Subject: Outer tie rod end for a compact van

Hello,

We supply garages with steering parts. We need an outer tie rod end: the ball joint between the steering rack's inner rod and the knuckle arm of a front wheel. We expect to sell 60,000 a year, and one part should serve both sides of the van.

The inner rods have a right-hand M14 x 2 male thread on both sides. Your part needs at least 30 mm of thread depth. The van's jam nut closes against its end face, which must lie 73 to 77 mm from the ball's centre to keep the toe in range. The mechanic holds the part with an ordinary open spanner meanwhile.

The knuckle arm is 16 to 18 mm thick. Its hole tapers 1:6 and opens at 14.7 mm on the joint's side. From that face there is 42 mm of free height for the joint. Whatever fastens it to the arm comes with the part, stays tight under vibration, and can be fitted by one person working from the far side of the arm.

The joint must take 3,000 N along the rod and 1,000 N along its pin, both ways, without yielding. The pin turns all round and tilts at least 20 degrees every way without metal touching. When new, play along the pin is 0.3 mm at most, and it turns with no more than 5 Nm. Even when worn out it must not come apart: we want 15 kN to pull the pin out.

It lives in salt water, grit and flying stones, from -30 to +70 °C, and nobody will ever grease it. It is unsprung mass, so please keep it under 330 g.

We aim to pay no more than 4.50 euros each, complete.

Regards,
Purchasing, steering parts

**Design reasoning**

Sizes are taken from the ball's centre: Z along the stud, X along the shank.

**What the steering puts on the joint**

1. **The ball sits on the shank's axis.** The 3,000 N then runs straight from ball to rod. The 1,000 N along the stud does bend the shank, and the same 3,000 N bends the stud, because the arm holds it some way from the ball. These two bending cases set the steel sections.

2. **The arm's face lies at Z = 22.** Closer would reduce the bending, but the boot's cuff must swing over the housing. At 20° the cuff's underside comes down to 16.9 cos 20° − 10.1 sin 20° = 12.4 mm, and the housing's front is at 10. With the arm at 20, only about 0.5 mm would remain.

**A ball that tilts 20° but cannot escape**

3. **The ball enters from the back, and solid steel holds it at the front.** The alternative is to load it from the stud's side and roll a lip over it there. Then the 15 kN pull-out would bend a 1 mm lip at its root: 15,000 N / 96 mm round × 0.8 mm lever / 0.167 mm² = about 750 MPa. C45 yields at less than half that. A lip at the back carries only the preload and the pushes.

4. **Neck 13 mm, throat 22 mm, ball 25 mm.** At the neck, 3,000 N × 13 mm / 216 mm³ = 181 MPa. A 10 mm neck would see about 400 MPa, too much for a load that reverses all the time. A 15 mm neck would touch the throat at 18.6°. With 13 mm it touches at 23°. The ball is then 3 mm larger than the throat, so it stays captive with the lining gone.

**No play and no spring**

5. **One acetal seat lines the housing.** It runs on grease stored in its slits and channels. Its mouth is only 21.9 mm wide, and snapping it over the ball would stretch it 14%. So the mouth is slit into six fingers, moulded straight and folded in beyond the equator. The bore then backs them. Under 3,000 N the seat bears over about 9.6 × 23 mm, or 14 MPa.

6. **The cover gives the preload.** The joint already takes 22 + 15.5 = 37.5 mm of the 42 mm. A coil spring with a pressure pad would have to fit into the 4.5 mm left, and would add two pieces to the price. Instead the seat's floor is moulded 0.1 mm thicker than its gap, and closing the dished cover on it springs the dish. The price is a short spring travel.

7. **A rolled lip closes the back.** It is 1 mm thick, reaches 1.6 mm inward, and needs no screw or snap ring. With 1,000 N and an estimated 2,500 N of fresh preload, its root sees about 175 MPa.

**Getting hold of the arm**

8. **Cone and M10 thread.** The 1:6 cone runs from 14.7 to 12.7 mm over 12 mm. In an 18 mm arm the hole narrows to 11.7 mm, so M12 won't pass; M10 does. The thread starts at Z = 37, and the thinnest arm ends at 38, so the nut lands on the arm first. Bending peaks at the cone's mouth: 3,000 × 22 / 312 mm³ = 212 MPa.

9. **A hexagon socket in the tip.** A 5 mm key holds the stud from the nut's side until the cone grips. The nut's nylon ring resists vibration.

**A shank that keeps the joint under 330 g**

10. **A round 19.5 mm shank with two local pads.** A square 21.5 mm shank would take a spanner anywhere, but brings the joint to about 355 g. The pads are 21.5 mm across for a 22 mm spanner. A 21.5 mm collar gives the jam nut its face. The thread is 36 mm deep in a 43 mm hole. Beside the collar, 1,000 N × 64 mm / 535 mm³ = 120 MPa.

**Keeping the road out**

11. **A chloroprene boot, moulded 6 mm too long.** The arm pushes its cuff back against a ridge on the stud, so the face stays on the arm. Two wire rings hold the ends. A flat at Z = 5.5 on the shank clears the boot's rim.

**How each piece is made**

- Housing: drop forged in C45, then milled, turned, drilled and tapped, and coated black. Cut from flat bar it would start as 0.75 kg of steel, mostly swarf. The dies part through the shank's axis, so the pads' faces need no draft.
- Ball stud: 42CrMo4, cold headed with its socket, thread rolled, ball and neck turned, quenched and tempered, ground, ball polished. Heading can't form the undercut neck, so that is turned.
- Seat: injection moulded acetal. Straight fingers let it leave the core.
- Cover: 1.5 mm DC01 strip, blanked, dished, restruck, trimmed and zinc plated.
- Boot: injection moulded, parted round its belly, with slides for the ring grooves.
- Rings: coiled from 0.8 mm spring wire.
- Bought: DIN 985 M10 class 8 lock nut with nylon insert; about 4 g of lithium grease.

**Closing the joint, in order**

1. Grease the ball, put the seat on it and fold the fingers in, warm.
2. Press the housing over stud and seat, thread first.
3. Lay in the cover, roll the lip, and press the dish home with a ram until the torque is right.
4. Lacquer the lip and its seam. Settle the joint for 30 minutes at 80 °C, above its service temperature, and check the torque.
5. Grease the neck and push the boot into its groove.
6. Spread the large ring, then the small one, over a sleeve.
7. Start the nut.

**Check against the brief**

- Both sides: met; the part is symmetrical about the plane of stud and shank.
- M14 x 2, at least 30 mm deep: met, 36 mm.
- Ball to end face: met, 76 mm.
- Open spanner: met, 22 mm.
- Arm of 16 to 18 mm: met with the hole at its stated size. With the thinnest arm, a hole 0.17 mm too wide uses up the 1 mm before the thread's start, so we must ask you for the hole's tolerance.
- Fastening supplied, fitted from the far side: met. Staying tight under vibration: to be tested.
- Free height: met, 37.5 mm straight and about 39 mm over the head at 20° of tilt.
- Loads without yielding: stud, shank and lip hold by the sums above, and so does the seat under the 3,000 N: 212 MPa of about 750 in the tempered stud, 120 and 175 of about 300 in the C45, and 14 of about 35 in acetal at 70 °C. The seat under the pull along the stud, the cover, sprung by its preload, and the stud's fatigue life are to be tested.
- Tilt: met, 23°. The boot is estimated to stretch 4% at 20°; to be tested.
- Play: to be tested; estimated movement is 0.02 mm under 1,000 N.
- Turning torque: to be tested; estimated 3 Nm once settled, set between 1 and 4 Nm.
- Pull-out: to be tested; the throat is estimated to yield at 20 kN.
- Sealing and temperature: to be tested.
- Salt water and flying stones: not shown. The stud is bare steel, so its exposed end needs a coating before release; then coatings and boot go through salt spray and stone tests.
- Mass: met, 295 g.
- Price: not costed; quotes for 60,000 a year must show whether it keeps to 4.50 euros. The forging, the headed stud, the single seat and the missing spring serve it.

Weak spots: the cover springs back only about 0.04 mm, so wear lowers the torque. A seat wall 0.02 mm off could move the torque from 0.6 to 6 Nm, which is why every joint gets the ram and the check. The thread is rolled before hardening, which gives up the compressed roots that rolling afterwards would leave.

design.py (build123d, millimetres) builds the pieces and their assembly, and ends with product, the parts list, where each made piece names the folder of its shop programs. Its other words: bodies: what moves as one, the first standing still; joins: how the copies of a body hold; joints: a tree, each at 0 in the pose drawn; holds_by: the pair that keeps a setting, or hand, or load; flexible: thin and springy; stops: copies that meet at the end of a range; order: each copy with the way it comes from, and how far; show: about six seconds of the product at work; stands: false if it is held, hung or bolted down; mounted: what a wall, door or bench holds; set: formed after fitting; comes_out: pulls right out; slings: cloth or cord fast to two bodies; part_of: the larger machine; in_place: wound, tied or threaded where it sits; yearly: how many are made in a year; spec: the ratings, loads, sizes and flows of such a product.

FILE: design.py
"""Outer tie rod end. Each piece but the rings and the nut is built about the ball's centre: Z along the stud, X along the shank."""
from functools import cache
from math import asin, atan2, cos, degrees, hypot, pi, radians, sin, sqrt, tan

from build123d import *


# Ball stud
BALL_D = 25
BALL_FLAT = -12  # the flat pole leaves a grease pocket
NECK_D, NECK_R, NECK_END = 13, 3, 13
RIDGE_D, RIDGE_END = 17, 16.6  # the ridge backs the boot's cuff, and keeps its face on the knuckle arm
LAND_START, CONE_START = 17.1, 22  # the knuckle arm pushes the cuff back onto this cylinder
CONE_END, CONE_D, TAPER = 34, 12.7, 1 / 6  # 1:6 cone, for a knuckle arm 16 to 18 thick whose hole opens at LAND_D
LAND_D = CONE_D + TAPER * (CONE_END - CONE_START)
STUD_THREAD, STUD_PITCH = 10, 1.5  # M10 x 1.5
RUN_OUT_D = STUD_THREAD - 0.65 * STUD_PITCH
SHOULDER_R, SHOULDER_END, THREAD_START, TIP, TIP_CHAMFER = 1.5, 36, 37, 54, 1
KEY_AF, KEY_LEAD, KEY_TURN = 5.08, 0.6, 30  # ISO 4762 socket for a 5 mm hexagon key
KEY_DEPTH = 5

# Housing, as forged
HEAD_D, DRAFT, BLEND_R = 37, 5, 8
FLASH_HEIGHT, FLASH_WIDTH = 0.15, 2.5  # the trimmed seam round head and shank
SHANK_D, SHANK_END = 19.5, 76
COLLAR_D, COLLAR_LENGTH, COLLAR_RAMP, COLLAR_R = 21.5, 9, 2.5, 3.5
PAD_AF = 21.5  # a 22 mm spanner (ISO 691) goes over the forging's tolerance and the paint
PAD_X, PAD_LENGTH, PAD_WIDTH, PAD_CORNER, PAD_DRAFT, PAD_ROOT = 53, 12, 14.5, 3, 13, 2.5
RELIEF_Z, RELIEF_START, RELIEF_END, RELIEF_RAMP = 5.5, 19.5, 25, 45  # the flat that clears the boot
EDGE_R, PAD_BLEND_R, ROOT_R, PARTING_R = 1.5, 2, 3, 10
STOCK, POCKET_D, POCKET_FLOOR, POCKET_DRAFT, POCKET_R = 1, 25, 0, 10, 4  # machined away

# Housing, as machined
BORE_D, THROAT_D, THROAT_LAND = 28, 22, 0.5
SHOULDER = 6  # the boot's bead stands on it
GROOVE_D, FLANGE_D, FLANGE_START, FRONT = 31, 33, 9, 10  # low enough for the fitted cuff to swing over it
STEP, BACK = -10, -11
BORE_FLARE = 0.1  # the bore opens toward the back by the seat's draft
BORE_LEAD, LEAD_ANGLE = 0.3, 30  # lead-ins for the seat and the cover
RECESS_D, LIP_WALL, LIP_REACH = 30.5, 1, 1.6
ROD_THREAD, ROD_PITCH, ROD_DEPTH, DRILL_DEPTH = 14, 2, 36, 43  # M14 x 2 for the inner tie rod
DRILL_POINT, BREAK = 140, 0.5
THROAT_START = sqrt(BORE_D**2 - THROAT_D**2) / 2
THROAT_END = THROAT_START + THROAT_LAND
FLARE_D = THROAT_D + 2 * (FRONT - THROAT_END)
TILT = degrees(atan2(THROAT_D / 2, THROAT_END) - asin(NECK_D / 2 / hypot(THROAT_D / 2, THROAT_END)))

# Seat and cover
SEAT_WALL = (BORE_D - BALL_D) / 2  # it fills the gap and no more, so the bore doesn't clamp the ball
SEAT_SNUG = 0.02  # the ball stretches the seat so much on the diameter, until it lies on the bore
CUP_OVER = 0.1  # the cup's floor is moulded so much thicker: closing the cover on it gives the preload
CUP_BITE = 0.04  # what is left of that once the seat has settled: the cover's dish is sprung by it
SKIRT_PRESS, SKIRT_OVER = 0.08, 0.2  # the skirt seals in the bore: tight on the diameter as fitted, and more as moulded
SKIRT_WALL, SKIRT_ROOT, SKIRT_END, SKIRT_R = 1.2, -7.5, STEP + BORE_LEAD, 0.5
SEAT_MOUTH = 61  # degrees from the stud
SLITS, SLIT_WIDTH, CHANNEL_DEPTH, MOULD_DRAFT = 6, 1.5, 0.3, 0.6
SLIT_FLARE = 8  # the slits are moulded as vees, so they stay open when the fingers are folded
BAND_R, BAND_DEPTH = 6.5, 0.15  # a grease channel frees the ball's equator, where a thick wall would bind
COVER_D, COVER_T, COVER_R = RECESS_D - 0.15, 1.5, 3
COVER_BACK, DISH_R = STEP - COVER_T, BORE_D / 2

# Boot and rings
BOOT_D, BOOT_BELLY, BOOT_EDGE_R, BOOT_SEAM = 38, 12, 0.5, 0.15
WAIST_D = 37.5  # the step that keeps the large ring in its groove
BELLY_RISE, DOME_D, DOME_Z = 2.5, 26, 23.8  # where the dome's tangents from belly and cuff end
BOOT_WALL, FLANGE_GAP = 1.2, 0.2
SQUEEZE = 0.5  # bead and cuff are moulded so much a side under the groove and the stud
BEAD_D, BEAD_LIP_D, BEAD_LIP = 36.5, 38, 1
CUFF_D, CUFF_LIP_D, CUFF_FACE_D, CUFF_LIP, CUFF_END, FACE_LIP = 19.2, 20.5, 17.8, 1.4, 28, 0.4
WIRE_D, RING_PITCH, RING_TURNS, RING_BITE = 0.8, 0.9, 1.9, 0.1  # the rings sink into the rubber by their bite
LARGE_RING_D, LARGE_RING_Z = BEAD_D + WIRE_D - 2 * RING_BITE, SHOULDER + BEAD_LIP + WIRE_D / 2
SMALL_RING_D, SMALL_RING_Z = CUFF_D + WIRE_D - 2 * RING_BITE, CUFF_END - CUFF_LIP - WIRE_D / 2 - RING_TURNS * RING_PITCH
LARGE_RING_TURN, SMALL_RING_TURN = 270, 105  # where the wires' ends lie
RING_ROOM = RING_TURNS * RING_PITCH + WIRE_D

# Lock nut, DIN 985 M10
NUT_AF, NUT_HEIGHT, HEX_HEIGHT, CROWN_D, CROWN_OPENING = 17, 10, 7, 16, 11.4
NUT_CORNER_D, NUT_CHAMFER, CROWN_R, CROWN_EDGE_R = 18.9, 0.7, 1.8, 0.4
NYLON_BORE, NYLON_END = 8, 9.4  # the plain bore that the thread presses into
NYLON_D, NYLON_START = 13.6, 7
NUT_Z, NUT_TURN = TIP - TIP_CHAMFER - NYLON_START, 24


def section(*corners):
    """A half section through corners (r, z) or (r, z, corner radius)."""
    with BuildSketch(Plane.XZ) as sketch:
        Polygon(*[corner[:2] for corner in corners], align=None)
        for r, z, radius in [corner for corner in corners if len(corner) == 3]:
            fillet(sketch.vertices().sort_by_distance((r, z, 0))[0], radius)
    return sketch.sketch


def slope(angle):
    return tan(radians(angle))


def cone_r(z):
    return (CONE_D + TAPER * (CONE_END - z)) / 2


def lip_height():
    """The length of the straight lip behind the cover, which rolling turns inward."""
    r = RECESS_D / 2
    bend = pi / 4 * LIP_WALL**2 * r + LIP_WALL**3 / 3
    flat = LIP_WALL * LIP_REACH * (r - LIP_REACH / 2)
    return round((bend + flat) / (LIP_WALL * (r + LIP_WALL / 2)), 1)


@cache
def make_forging():
    """The housing as it leaves the dies, which part on the XY plane."""
    head_r, shank_r, collar_r = HEAD_D / 2, SHANK_D / 2, COLLAR_D / 2
    top, bottom, end = FRONT + STOCK, COVER_BACK - lip_height() - STOCK, SHANK_END + STOCK
    collar, far = SHANK_END - COLLAR_LENGTH, HEAD_D / 2
    spread = 2 * (PAD_AF / 2 - PAD_ROOT) * slope(PAD_DRAFT)
    with BuildPart() as pad:
        with BuildSketch(Plane.XY.offset(PAD_ROOT)), Locations((PAD_X, 0)):
            Rectangle(PAD_LENGTH + spread, PAD_WIDTH + spread)
        with BuildSketch(Plane.XY.offset(PAD_AF / 2)), Locations((PAD_X, 0)):
            Rectangle(PAD_LENGTH, PAD_WIDTH)
        loft(ruled=True)
        fillet(pad.edges().group_by(Axis.Z)[1], PAD_CORNER)
        fillet(pad.edges().group_by(Axis.Z)[-1], EDGE_R)
    shank = section((0, 0), (end + collar_r * slope(PAD_DRAFT), 0), (end, collar_r, COLLAR_R), (collar, collar_r, ROOT_R),
                    (collar - COLLAR_RAMP, shank_r, ROOT_R), (0, shank_r))
    with BuildSketch() as outline:
        add([shank.rotate(Axis.X, 90), shank.rotate(Axis.X, -90)])
        Circle(head_r)
        fillet(outline.vertices().filter_by_position(Axis.X, 1, head_r - 1), BLEND_R)
        offset(amount=FLASH_HEIGHT)
    with BuildPart() as forging:
        # Head and shank, blended
        tip_r = head_r - far * slope(DRAFT)
        revolve(section((0, -far), (tip_r, -far), (head_r, 0, PARTING_R), (tip_r, far), (0, far)))
        revolve(shank, Axis.X)
        fillet(forging.edges(Select.NEW), BLEND_R)
        # Spanner pads
        add([pad.part, pad.part.rotate(Axis.X, 180)])
        fillet(forging.edges(Select.NEW), PAD_BLEND_R)
        # Trimmed seam
        extrude(outline.sketch, FLASH_WIDTH / 2, both=True, taper=DRAFT)
        # Front of the head, and the relief in the shank
        ramp = RELIEF_END + (PAD_AF / 2 - RELIEF_Z) / slope(RELIEF_RAMP)
        revolve(section((0, top), (RELIEF_START - (top - RELIEF_Z) * slope(PAD_DRAFT), top, EDGE_R), (RELIEF_START, RELIEF_Z, EDGE_R),
                        (RELIEF_END, RELIEF_Z, ROOT_R), (ramp, PAD_AF / 2), (ramp, far + 1), (0, far + 1)), mode=Mode.SUBTRACT)
        fillet(forging.edges(Select.NEW), EDGE_R)
        # Back of the head, with a pocket for the bore
        floor_r = POCKET_D / 2 - (POCKET_FLOOR - bottom) * slope(POCKET_DRAFT)
        revolve(section((0, POCKET_FLOOR), (floor_r, POCKET_FLOOR, POCKET_R), (POCKET_D / 2, bottom, EDGE_R), (head_r - 1, bottom, EDGE_R),
                        (head_r + BLEND_R - 1, bottom + 4), (head_r + BLEND_R, -far - 1), (0, -far - 1)), mode=Mode.SUBTRACT)
    return forging.part


def make_housing(rolled=True):
    """rolled=False gives it as machined, with the lip still straight."""
    cover_r, lip_r, far = RECESS_D / 2, RECESS_D / 2 + LIP_WALL, HEAD_D
    drill_r, mouth_r, lead = (ROD_THREAD - ROD_PITCH) / 2, BORE_D / 2 + BORE_FLARE, BORE_LEAD * slope(LEAD_ANGLE)
    with BuildPart() as housing:
        add(make_forging())
        # Front face, flange and boot groove
        revolve(section((0, FRONT), (FLANGE_D / 2 - BREAK, FRONT), (FLANGE_D / 2, FRONT - BREAK), (FLANGE_D / 2, FLANGE_START),
                        (GROOVE_D / 2, FLANGE_START), (GROOVE_D / 2, SHOULDER), (RELIEF_END, SHOULDER), (RELIEF_END, far), (0, far)),
                mode=Mode.SUBTRACT)
        # Back face, cover step, domed bore and flared throat
        revolve(section((0, -far), (RELIEF_END, -far), (RELIEF_END, BACK), (cover_r, BACK), (cover_r, STEP), (mouth_r + lead, STEP),
                        (mouth_r, STEP + BORE_LEAD), (BORE_D / 2, 0), (THROAT_D / 2, 0), (THROAT_D / 2, THROAT_END), (FLARE_D / 2, FRONT),
                        (0, FRONT)), mode=Mode.SUBTRACT)
        Sphere(BORE_D / 2, arc_size1=0, align=None, mode=Mode.SUBTRACT)
        # Lip round the cover
        if rolled:
            face = COVER_BACK - LIP_WALL
            revolve(section((cover_r, BACK), (lip_r, BACK), (lip_r, face, LIP_WALL), (cover_r - LIP_REACH, face),
                            (cover_r - LIP_REACH, COVER_BACK), (cover_r, COVER_BACK)))
        else:
            face = COVER_BACK - lip_height()
            revolve(section((cover_r, BACK), (lip_r, BACK), (lip_r, face), (cover_r + lead, face), (cover_r, face + BORE_LEAD)))
        # Face for the jam nut, and the tapped hole
        thread_end, drill_end = SHANK_END - ROD_DEPTH, SHANK_END - DRILL_DEPTH
        revolve(section((SHANK_END + 5, 0), (SHANK_END + 5, COLLAR_D), (SHANK_END, COLLAR_D), (SHANK_END, ROD_THREAD / 2 + BREAK),
                        (SHANK_END - BREAK, ROD_THREAD / 2), (thread_end, ROD_THREAD / 2), (thread_end, drill_r), (drill_end, drill_r),
                        (drill_end - drill_r / slope(DRILL_POINT / 2), 0)), Axis.X, mode=Mode.SUBTRACT)
    return housing.part


def neck_points(stock=0):
    """Where the neck's radius leaves the ball, where the straight neck starts and ends, and where the second radius meets the ridge."""
    centre_r, reach, ball_r, radius = NECK_D / 2 + NECK_R, BALL_D / 2 + NECK_R, BALL_D / 2 + stock, NECK_R - stock
    centre_z, neck_r = sqrt(reach**2 - centre_r**2), NECK_D / 2 + stock
    ridge_z = NECK_END + sqrt(radius**2 - (centre_r - RIDGE_D / 2) ** 2)
    return (centre_r * ball_r / reach, centre_z * ball_r / reach), (neck_r, centre_z), (neck_r, NECK_END), (RIDGE_D / 2, ridge_z)


def shoulder_point(angle):
    """A point on the radius between cone and thread; at 0 degrees it meets the thread's run-out."""
    return RUN_OUT_D / 2 + SHOULDER_R * (1 - cos(radians(angle))), SHOULDER_END - SHOULDER_R * sin(radians(angle))


def key_hollow():
    """The socket's countersunk mouth and pointed floor."""
    r = KEY_AF / 2 - 0.1
    return [(r + KEY_LEAD, TIP), (r, TIP - KEY_LEAD), (r, TIP - KEY_DEPTH), (0, TIP - KEY_DEPTH - 1)]


def make_ball_stud():
    pole = (sqrt(BALL_D**2 / 4 - BALL_FLAT**2), BALL_FLAT)
    ball_end, neck_start, neck_end, ridge = neck_points()
    shoulder, run_out = shoulder_point(60), shoulder_point(0)
    with BuildPart() as stud:
        with BuildSketch(Plane.XZ):
            with BuildLine():
                ThreePointArc(pole, (BALL_D / 2, 0), ball_end)
                RadiusArc(ball_end, neck_start, NECK_R)
                Line(neck_start, neck_end)
                RadiusArc(neck_end, ridge, NECK_R)
                Polyline(ridge, (RIDGE_D / 2, RIDGE_END), (LAND_D / 2, LAND_START), (LAND_D / 2, CONE_START), (CONE_D / 2, CONE_END), shoulder)
                RadiusArc(shoulder, run_out, SHOULDER_R)
                Polyline(run_out, (RUN_OUT_D / 2, THREAD_START), (STUD_THREAD / 2, THREAD_START), (STUD_THREAD / 2, TIP - TIP_CHAMFER),
                         (STUD_THREAD / 2 - TIP_CHAMFER, TIP), (0, TIP), (0, BALL_FLAT), pole)
            make_face()
        revolve()
        with BuildSketch(Plane.XY.offset(TIP)):
            RegularPolygon(KEY_AF / 2, 6, major_radius=False)
        extrude(amount=-KEY_DEPTH, mode=Mode.SUBTRACT)
        revolve(section((0, TIP), *key_hollow()), mode=Mode.SUBTRACT)
    return stud.part


def make_seat(closed=True):
    """closed=False gives it as moulded: fingers straight, skirt oversize, the cup's floor at its full thickness."""
    inner = (BALL_D - SEAT_SNUG) / 2
    outer, draft = inner + SEAT_WALL, slope(MOULD_DRAFT)
    finger = round((inner + outer) / 2 * radians(90 - SEAT_MOUTH), 1)
    over, floor, flare = (0, CUP_BITE, MOULD_DRAFT) if closed else (SKIRT_OVER, CUP_OVER, SLIT_FLARE)
    skirt_r = (BORE_D + SKIRT_PRESS + over) / 2 + BORE_FLARE
    with BuildPart() as slit:
        # A slit between two fingers, which runs on as a grease channel to the pocket under the ball
        with BuildSketch(Plane.YZ) as sketch:
            Trapezoid(SLIT_WIDTH + BORE_D * slope(flare), BORE_D / 2, 90 - flare, rotation=180, align=(Align.CENTER, Align.MAX))
            fillet(sketch.vertices().group_by(Axis.Y)[0], SLIT_WIDTH / 2 - 0.1)
        extrude(amount=BORE_D)
        with BuildSketch(Plane.XY.rotated((0, -10, 0))), Locations((inner + CHANNEL_DEPTH - SLIT_WIDTH / 2, 0)):
            Circle(SLIT_WIDTH / 2)
        revolve(axis=Axis.Y, revolution_arc=87)
    with BuildPart() as seat:
        with BuildSketch(Plane.XZ) as sketch:
            # Cup, whose floor lies in the cover's dish, and skirt
            with Locations((0, 0), (0, -floor)):
                Circle(outer)
            Polygon((0, 0), (outer, 0), (outer + BORE_FLARE * SKIRT_ROOT / SKIRT_END, SKIRT_ROOT), (skirt_r, SKIRT_END),
                    (skirt_r - SKIRT_WALL, SKIRT_END), (skirt_r - SKIRT_WALL, SKIRT_ROOT), (0, SKIRT_ROOT), align=None)
            Circle(inner, mode=Mode.SUBTRACT)
            # Fingers
            mouth = BORE_D / slope(SEAT_MOUTH) if closed else 0
            Polygon((0, 0), (BORE_D, mouth), (BORE_D, -BORE_D), (0, -BORE_D), align=None, mode=Mode.INTERSECT)
            fillet([corner for corner in sketch.vertices() if abs(corner.Y - SKIRT_ROOT) < 0.01 and corner.X < outer], SKIRT_R)
            if not closed:
                Polygon((inner, 0), (outer, 0), (outer - finger * draft, finger), (inner + finger * draft, finger), align=None)
            # Grease channel round the equator
            with Locations((inner + BAND_DEPTH - BAND_R, 0)):
                Circle(BAND_R, mode=Mode.SUBTRACT)
        revolve()
        with PolarLocations(0, SLITS):
            add(slit.part, mode=Mode.SUBTRACT)
    return seat.part


def make_cover(diameter=COVER_D):
    with BuildPart() as cover:
        with BuildSketch(Plane.XZ) as sketch:
            Circle(DISH_R + COVER_T)
            with Locations((0, STEP - COVER_T / 2)):
                Rectangle(diameter, COVER_T)
            Circle(DISH_R, mode=Mode.SUBTRACT)
            Polygon((0, STEP), (COVER_D, STEP), (COVER_D, -COVER_D), (0, -COVER_D), align=None, mode=Mode.INTERSECT)
            for r, z, radius in ((DISH_R, STEP, COVER_R + COVER_T), (DISH_R + COVER_T, COVER_BACK, COVER_R)):
                fillet(sketch.vertices().sort_by_distance((sqrt(r**2 - z**2), z, 0))[0], radius)
        revolve()
    return cover.part


def make_boot():
    bead_r, cuff_r, lip_r, grip_r = BEAD_D / 2, CUFF_D / 2, CUFF_LIP_D / 2, GROOVE_D / 2 - SQUEEZE
    bead_lip, cuff_lip, face = SHOULDER + BEAD_LIP, CUFF_END - CUFF_LIP, CUFF_END - FACE_LIP
    bead_end, cuff_start, flange_r = bead_lip + RING_ROOM, cuff_lip - RING_ROOM, FLANGE_D / 2 + FLANGE_GAP
    waist, belly, root = (WAIST_D / 2, bead_end), (BOOT_D / 2, BOOT_BELLY), (lip_r, cuff_start)
    bore = [(cone_r(z) - SQUEEZE, z) for z in (face, cuff_start - BOOT_WALL)]
    with BuildPart() as boot:
        with BuildSketch(Plane.XZ) as sketch:
            with BuildLine():
                # Belly and dome, of one thickness, which the knuckle arm pushes into a fold that unrolls as the stud tilts
                dome = Bezier(belly, (BOOT_D / 2, BOOT_BELLY + BELLY_RISE), (DOME_D / 2, DOME_Z), root)
                inside = Spline([dome @ (i / 16) + (dome % (i / 16)).rotate(Axis.Z, 90) * BOOT_WALL for i in range(17)])
                TangentArc(belly, waist, tangent=(0, -1))
                TangentArc(inside @ 0, (flange_r, FRONT), tangent=(0, -1))
                # Bead, with the groove for the large ring
                Polyline((flange_r, FRONT), (flange_r, FLANGE_START), (grip_r, FLANGE_START), (grip_r, SHOULDER),
                         (BEAD_LIP_D / 2, SHOULDER), (BEAD_LIP_D / 2, bead_lip), (bead_r, bead_lip), (bead_r, bead_end), waist)
                # Cuff, with the groove for the small ring and a lip that seals on the knuckle arm
                Polyline(root, (cuff_r, cuff_start), (cuff_r, cuff_lip), (lip_r, cuff_lip), (lip_r, CUFF_END),
                         (CUFF_FACE_D / 2, CUFF_END), (CUFF_FACE_D / 2 - FACE_LIP, face), *bore, inside @ 1)
            make_face()
            corners = (lip_r, CUFF_END, 0), (BEAD_LIP_D / 2, SHOULDER, 0)
            fillet([sketch.vertices().sort_by_distance(corner)[0] for corner in corners], BOOT_EDGE_R)
            # The mould's seam round the belly
            with Locations(belly):
                RegularPolygon(BOOT_SEAM, 4)
        revolve()
    return boot.part


def make_ring(diameter):
    with BuildPart() as ring:
        with BuildLine():
            coil = Helix(RING_PITCH, RING_TURNS * RING_PITCH, diameter / 2)
        with BuildSketch(Plane(coil @ 0, z_dir=coil % 0)):
            Circle(WIRE_D / 2)
        sweep(is_frenet=True)
    return ring.part


def make_large_ring():
    return make_ring(LARGE_RING_D)


def make_small_ring():
    return make_ring(SMALL_RING_D)


def make_lock_nut():
    bore_r, flat_r, corner_r = STUD_THREAD / 2, NUT_AF / 2, NUT_CORNER_D / 2
    with BuildPart() as nut:
        revolve(section((bore_r, 0), (flat_r - NUT_CHAMFER, 0), (corner_r, 2 * NUT_CHAMFER), (corner_r, HEX_HEIGHT - 1.5 * NUT_CHAMFER),
                        (CROWN_D / 2, HEX_HEIGHT), (CROWN_D / 2, NUT_HEIGHT, CROWN_R), (CROWN_OPENING / 2, NUT_HEIGHT, CROWN_EDGE_R),
                        (CROWN_OPENING / 2, NYLON_END), (NYLON_D / 2, NYLON_END), (NYLON_D / 2, NYLON_START), (bore_r, NYLON_START)))
        with BuildSketch():
            RegularPolygon(flat_r, 6, major_radius=False)
        extrude(amount=NUT_HEIGHT, mode=Mode.INTERSECT)
    return nut.part


def make_nut_insert():
    with BuildPart() as insert:
        revolve(section((STUD_THREAD / 2, NYLON_START), (NYLON_D / 2, NYLON_START), (NYLON_D / 2, NYLON_END),
                        (NYLON_BORE / 2, NYLON_END), (NYLON_BORE / 2, NYLON_START + TIP_CHAMFER)))
    return insert.part


AXIS_Z = BOOT_D / 2 + BOOT_SEAM

if __name__ == "__main__":
    lying = Location((0, 0, AXIS_Z), (90, 0, 0))
    on_thread = lying * Location((0, 0, NUT_Z), (0, 0, NUT_TURN))
    assembly = Compound(children=[
        lying * make_housing(),  # Housing-1
        lying * Rot(0, 0, KEY_TURN) * make_ball_stud(),  # Ball stud-1
        lying * make_seat(),  # Seat-1
        lying * make_cover(),  # Cover-1
        lying * make_boot(),  # Boot-1
        lying * Location((0, 0, LARGE_RING_Z), (0, 0, LARGE_RING_TURN)) * make_large_ring(),  # Large ring-1
        lying * Location((0, 0, SMALL_RING_Z), (0, 0, SMALL_RING_TURN)) * make_small_ring(),  # Small ring-1
        on_thread * make_lock_nut(),  # Lock nut-1
        on_thread * make_nut_insert(),  # Nut insert-1
    ])

CENTRE, OUT, IN = [0, 0, AXIS_Z], [0, -1, 0], [0, 1, 0]
NUT_DOWN, NUT_OFF = (360 * (z - NUT_Z) / STUD_PITCH for z in (THREAD_START + 0.1, TIP + 0.5))
NUT = "DIN 985 M10 class 8 lock nut with nylon insert"

product = {
    "name": "Outer tie rod end",
    "yearly": 60000,
    # The seat and the room under the boot hold about 4 g of lithium grease, which is no piece here
    "pieces": {
        "Housing": {"folder": "housing", "material": "steel C45", "finish": "#222426 paint", "set": True},
        "Ball stud": {"folder": "ball_stud", "material": "alloy steel 42CrMo4", "finish": "steel",
                      "threads": [{"male": True, "d": STUD_THREAD, "pitch": STUD_PITCH,
                                   "from": [0, 0, THREAD_START], "to": [0, 0, TIP - TIP_CHAMFER]}]},
        # Fingers folded on the ball, skirt drawn in by the bore, then settled in the closed joint for 30 minutes at 80 C
        "Seat": {"folder": "seat", "material": "acetal (POM)", "finish": "white plastic", "set": True},
        # After rolling, a ram presses the dish home until the stud turns at its set torque, which takes up the scatter
        "Cover": {"folder": "cover", "material": "steel DC01", "finish": "zinc steel"},
        "Boot": {"folder": "boot", "material": "rubber CR", "finish": "black rubber"},
        "Large ring": {"folder": "large_ring", "material": "spring steel", "finish": "zinc steel", "flexible": True},
        "Small ring": {"folder": "small_ring", "material": "spring steel", "finish": "zinc steel", "flexible": True},
        "Lock nut": {"bought": NUT, "material": "steel", "finish": "zinc steel",
                     "threads": [{"male": False, "d": STUD_THREAD, "pitch": STUD_PITCH, "from": [0, 0, 0], "to": [0, 0, NYLON_START]}]},
        "Nut insert": {"bought": NUT, "material": "PA6", "finish": "#35407f plastic"},
    },
    "bodies": {"housing": ["Housing-1", "Seat-1", "Cover-1", "Boot-1", "Large ring-1"],
               "stud": ["Ball stud-1", "Small ring-1"],
               "nut": ["Lock nut-1", "Nut insert-1"]},
    "joins": [["Seat-1", "Housing-1", "press"],
              ["Housing-1", "Cover-1", "crimp"],  # the lip is rolled over the cover all round
              ["Boot-1", "Housing-1", "clamp"], ["Large ring-1", "Boot-1", "clamp"], ["Small ring-1", "Boot-1", "clamp"],
              ["Boot-1", "Ball stud-1", "clamp"]],  # a greased sliding seal, in which the stud turns
    # The stud spins all round; tilt and lean together stay within one cone of TILT
    "joints": [{"name": "stud", "type": "ball", "on": "housing", "moves": "stud", "at": CENTRE, "axis": OUT,
                "range": [-TILT, TILT], "holds_by": ["Seat-1", "Ball stud-1"]},
               # The nut is only started; its nylon grips once it is run down onto the knuckle arm
               {"name": "nut", "type": "screw", "on": "stud", "moves": "nut", "at": CENTRE, "axis": OUT, "pitch": STUD_PITCH,
                "range": [NUT_DOWN, NUT_OFF], "comes_out": True, "holds_by": ["Nut insert-1", "Ball stud-1"]}],
    "stops": [{"joint": f"stud.{way}", "at": end, "between": ["Ball stud-1", "Housing-1"]} for way in ("tilt", "lean") for end in (-TILT, TILT)],
    "slings": [["Boot-1", "housing", "stud"]],
    "order": [{"put": ["Ball stud-1"]},
              {"put": ["Seat-1"], "from": IN, "travel": 25},
              {"put": ["Housing-1"], "from": OUT, "travel": 75},
              {"put": ["Cover-1"], "from": IN, "travel": 10},
              {"put": ["Boot-1"], "from": OUT, "travel": 50},
              # The rings come coiled, and are spread over a fitting sleeve
              {"put": ["Large ring-1"], "in_place": "opened"},
              {"put": ["Small ring-1"], "in_place": "opened"},
              {"put": ["Lock nut-1", "Nut insert-1"], "from": OUT, "travel": 12}],  # screwed on
    "show": [{"move": {"stud.tilt": 20}, "seconds": 0.7}, {"move": {"stud.tilt": -20}, "seconds": 1.1},
             {"move": {"stud.tilt": 0, "stud.lean": 20}, "seconds": 0.8}, {"move": {"stud.lean": -20}, "seconds": 1.1},
             {"move": {"stud.lean": 0, "stud.turn": 35}, "seconds": 0.8}, {"move": {"stud.turn": -35}, "seconds": 1},
             {"move": {"stud.turn": 0}, "seconds": 0.5}],
    "stands": False, "mounted": ["Housing-1"], "part_of": "steering linkage of a van",  # the inner tie rod holds the housing
    "spec": {"size": [96, 72, None], "grams": 295, "mates": [["Housing-1", "M14"], ["Ball stud-1", "M10"]],
             # The knuckle holds the cone, so the forces pass through the ball's centre
             "loads": [{"on": "Ball stud-1", "newtons": 3000, "way": [1, 0, 0], "at": CENTRE},
                       {"on": "Ball stud-1", "newtons": 1000, "way": OUT, "at": CENTRE},
                       {"on": "Ball stud-1", "newtons": 1000, "way": IN, "at": CENTRE}]},
}
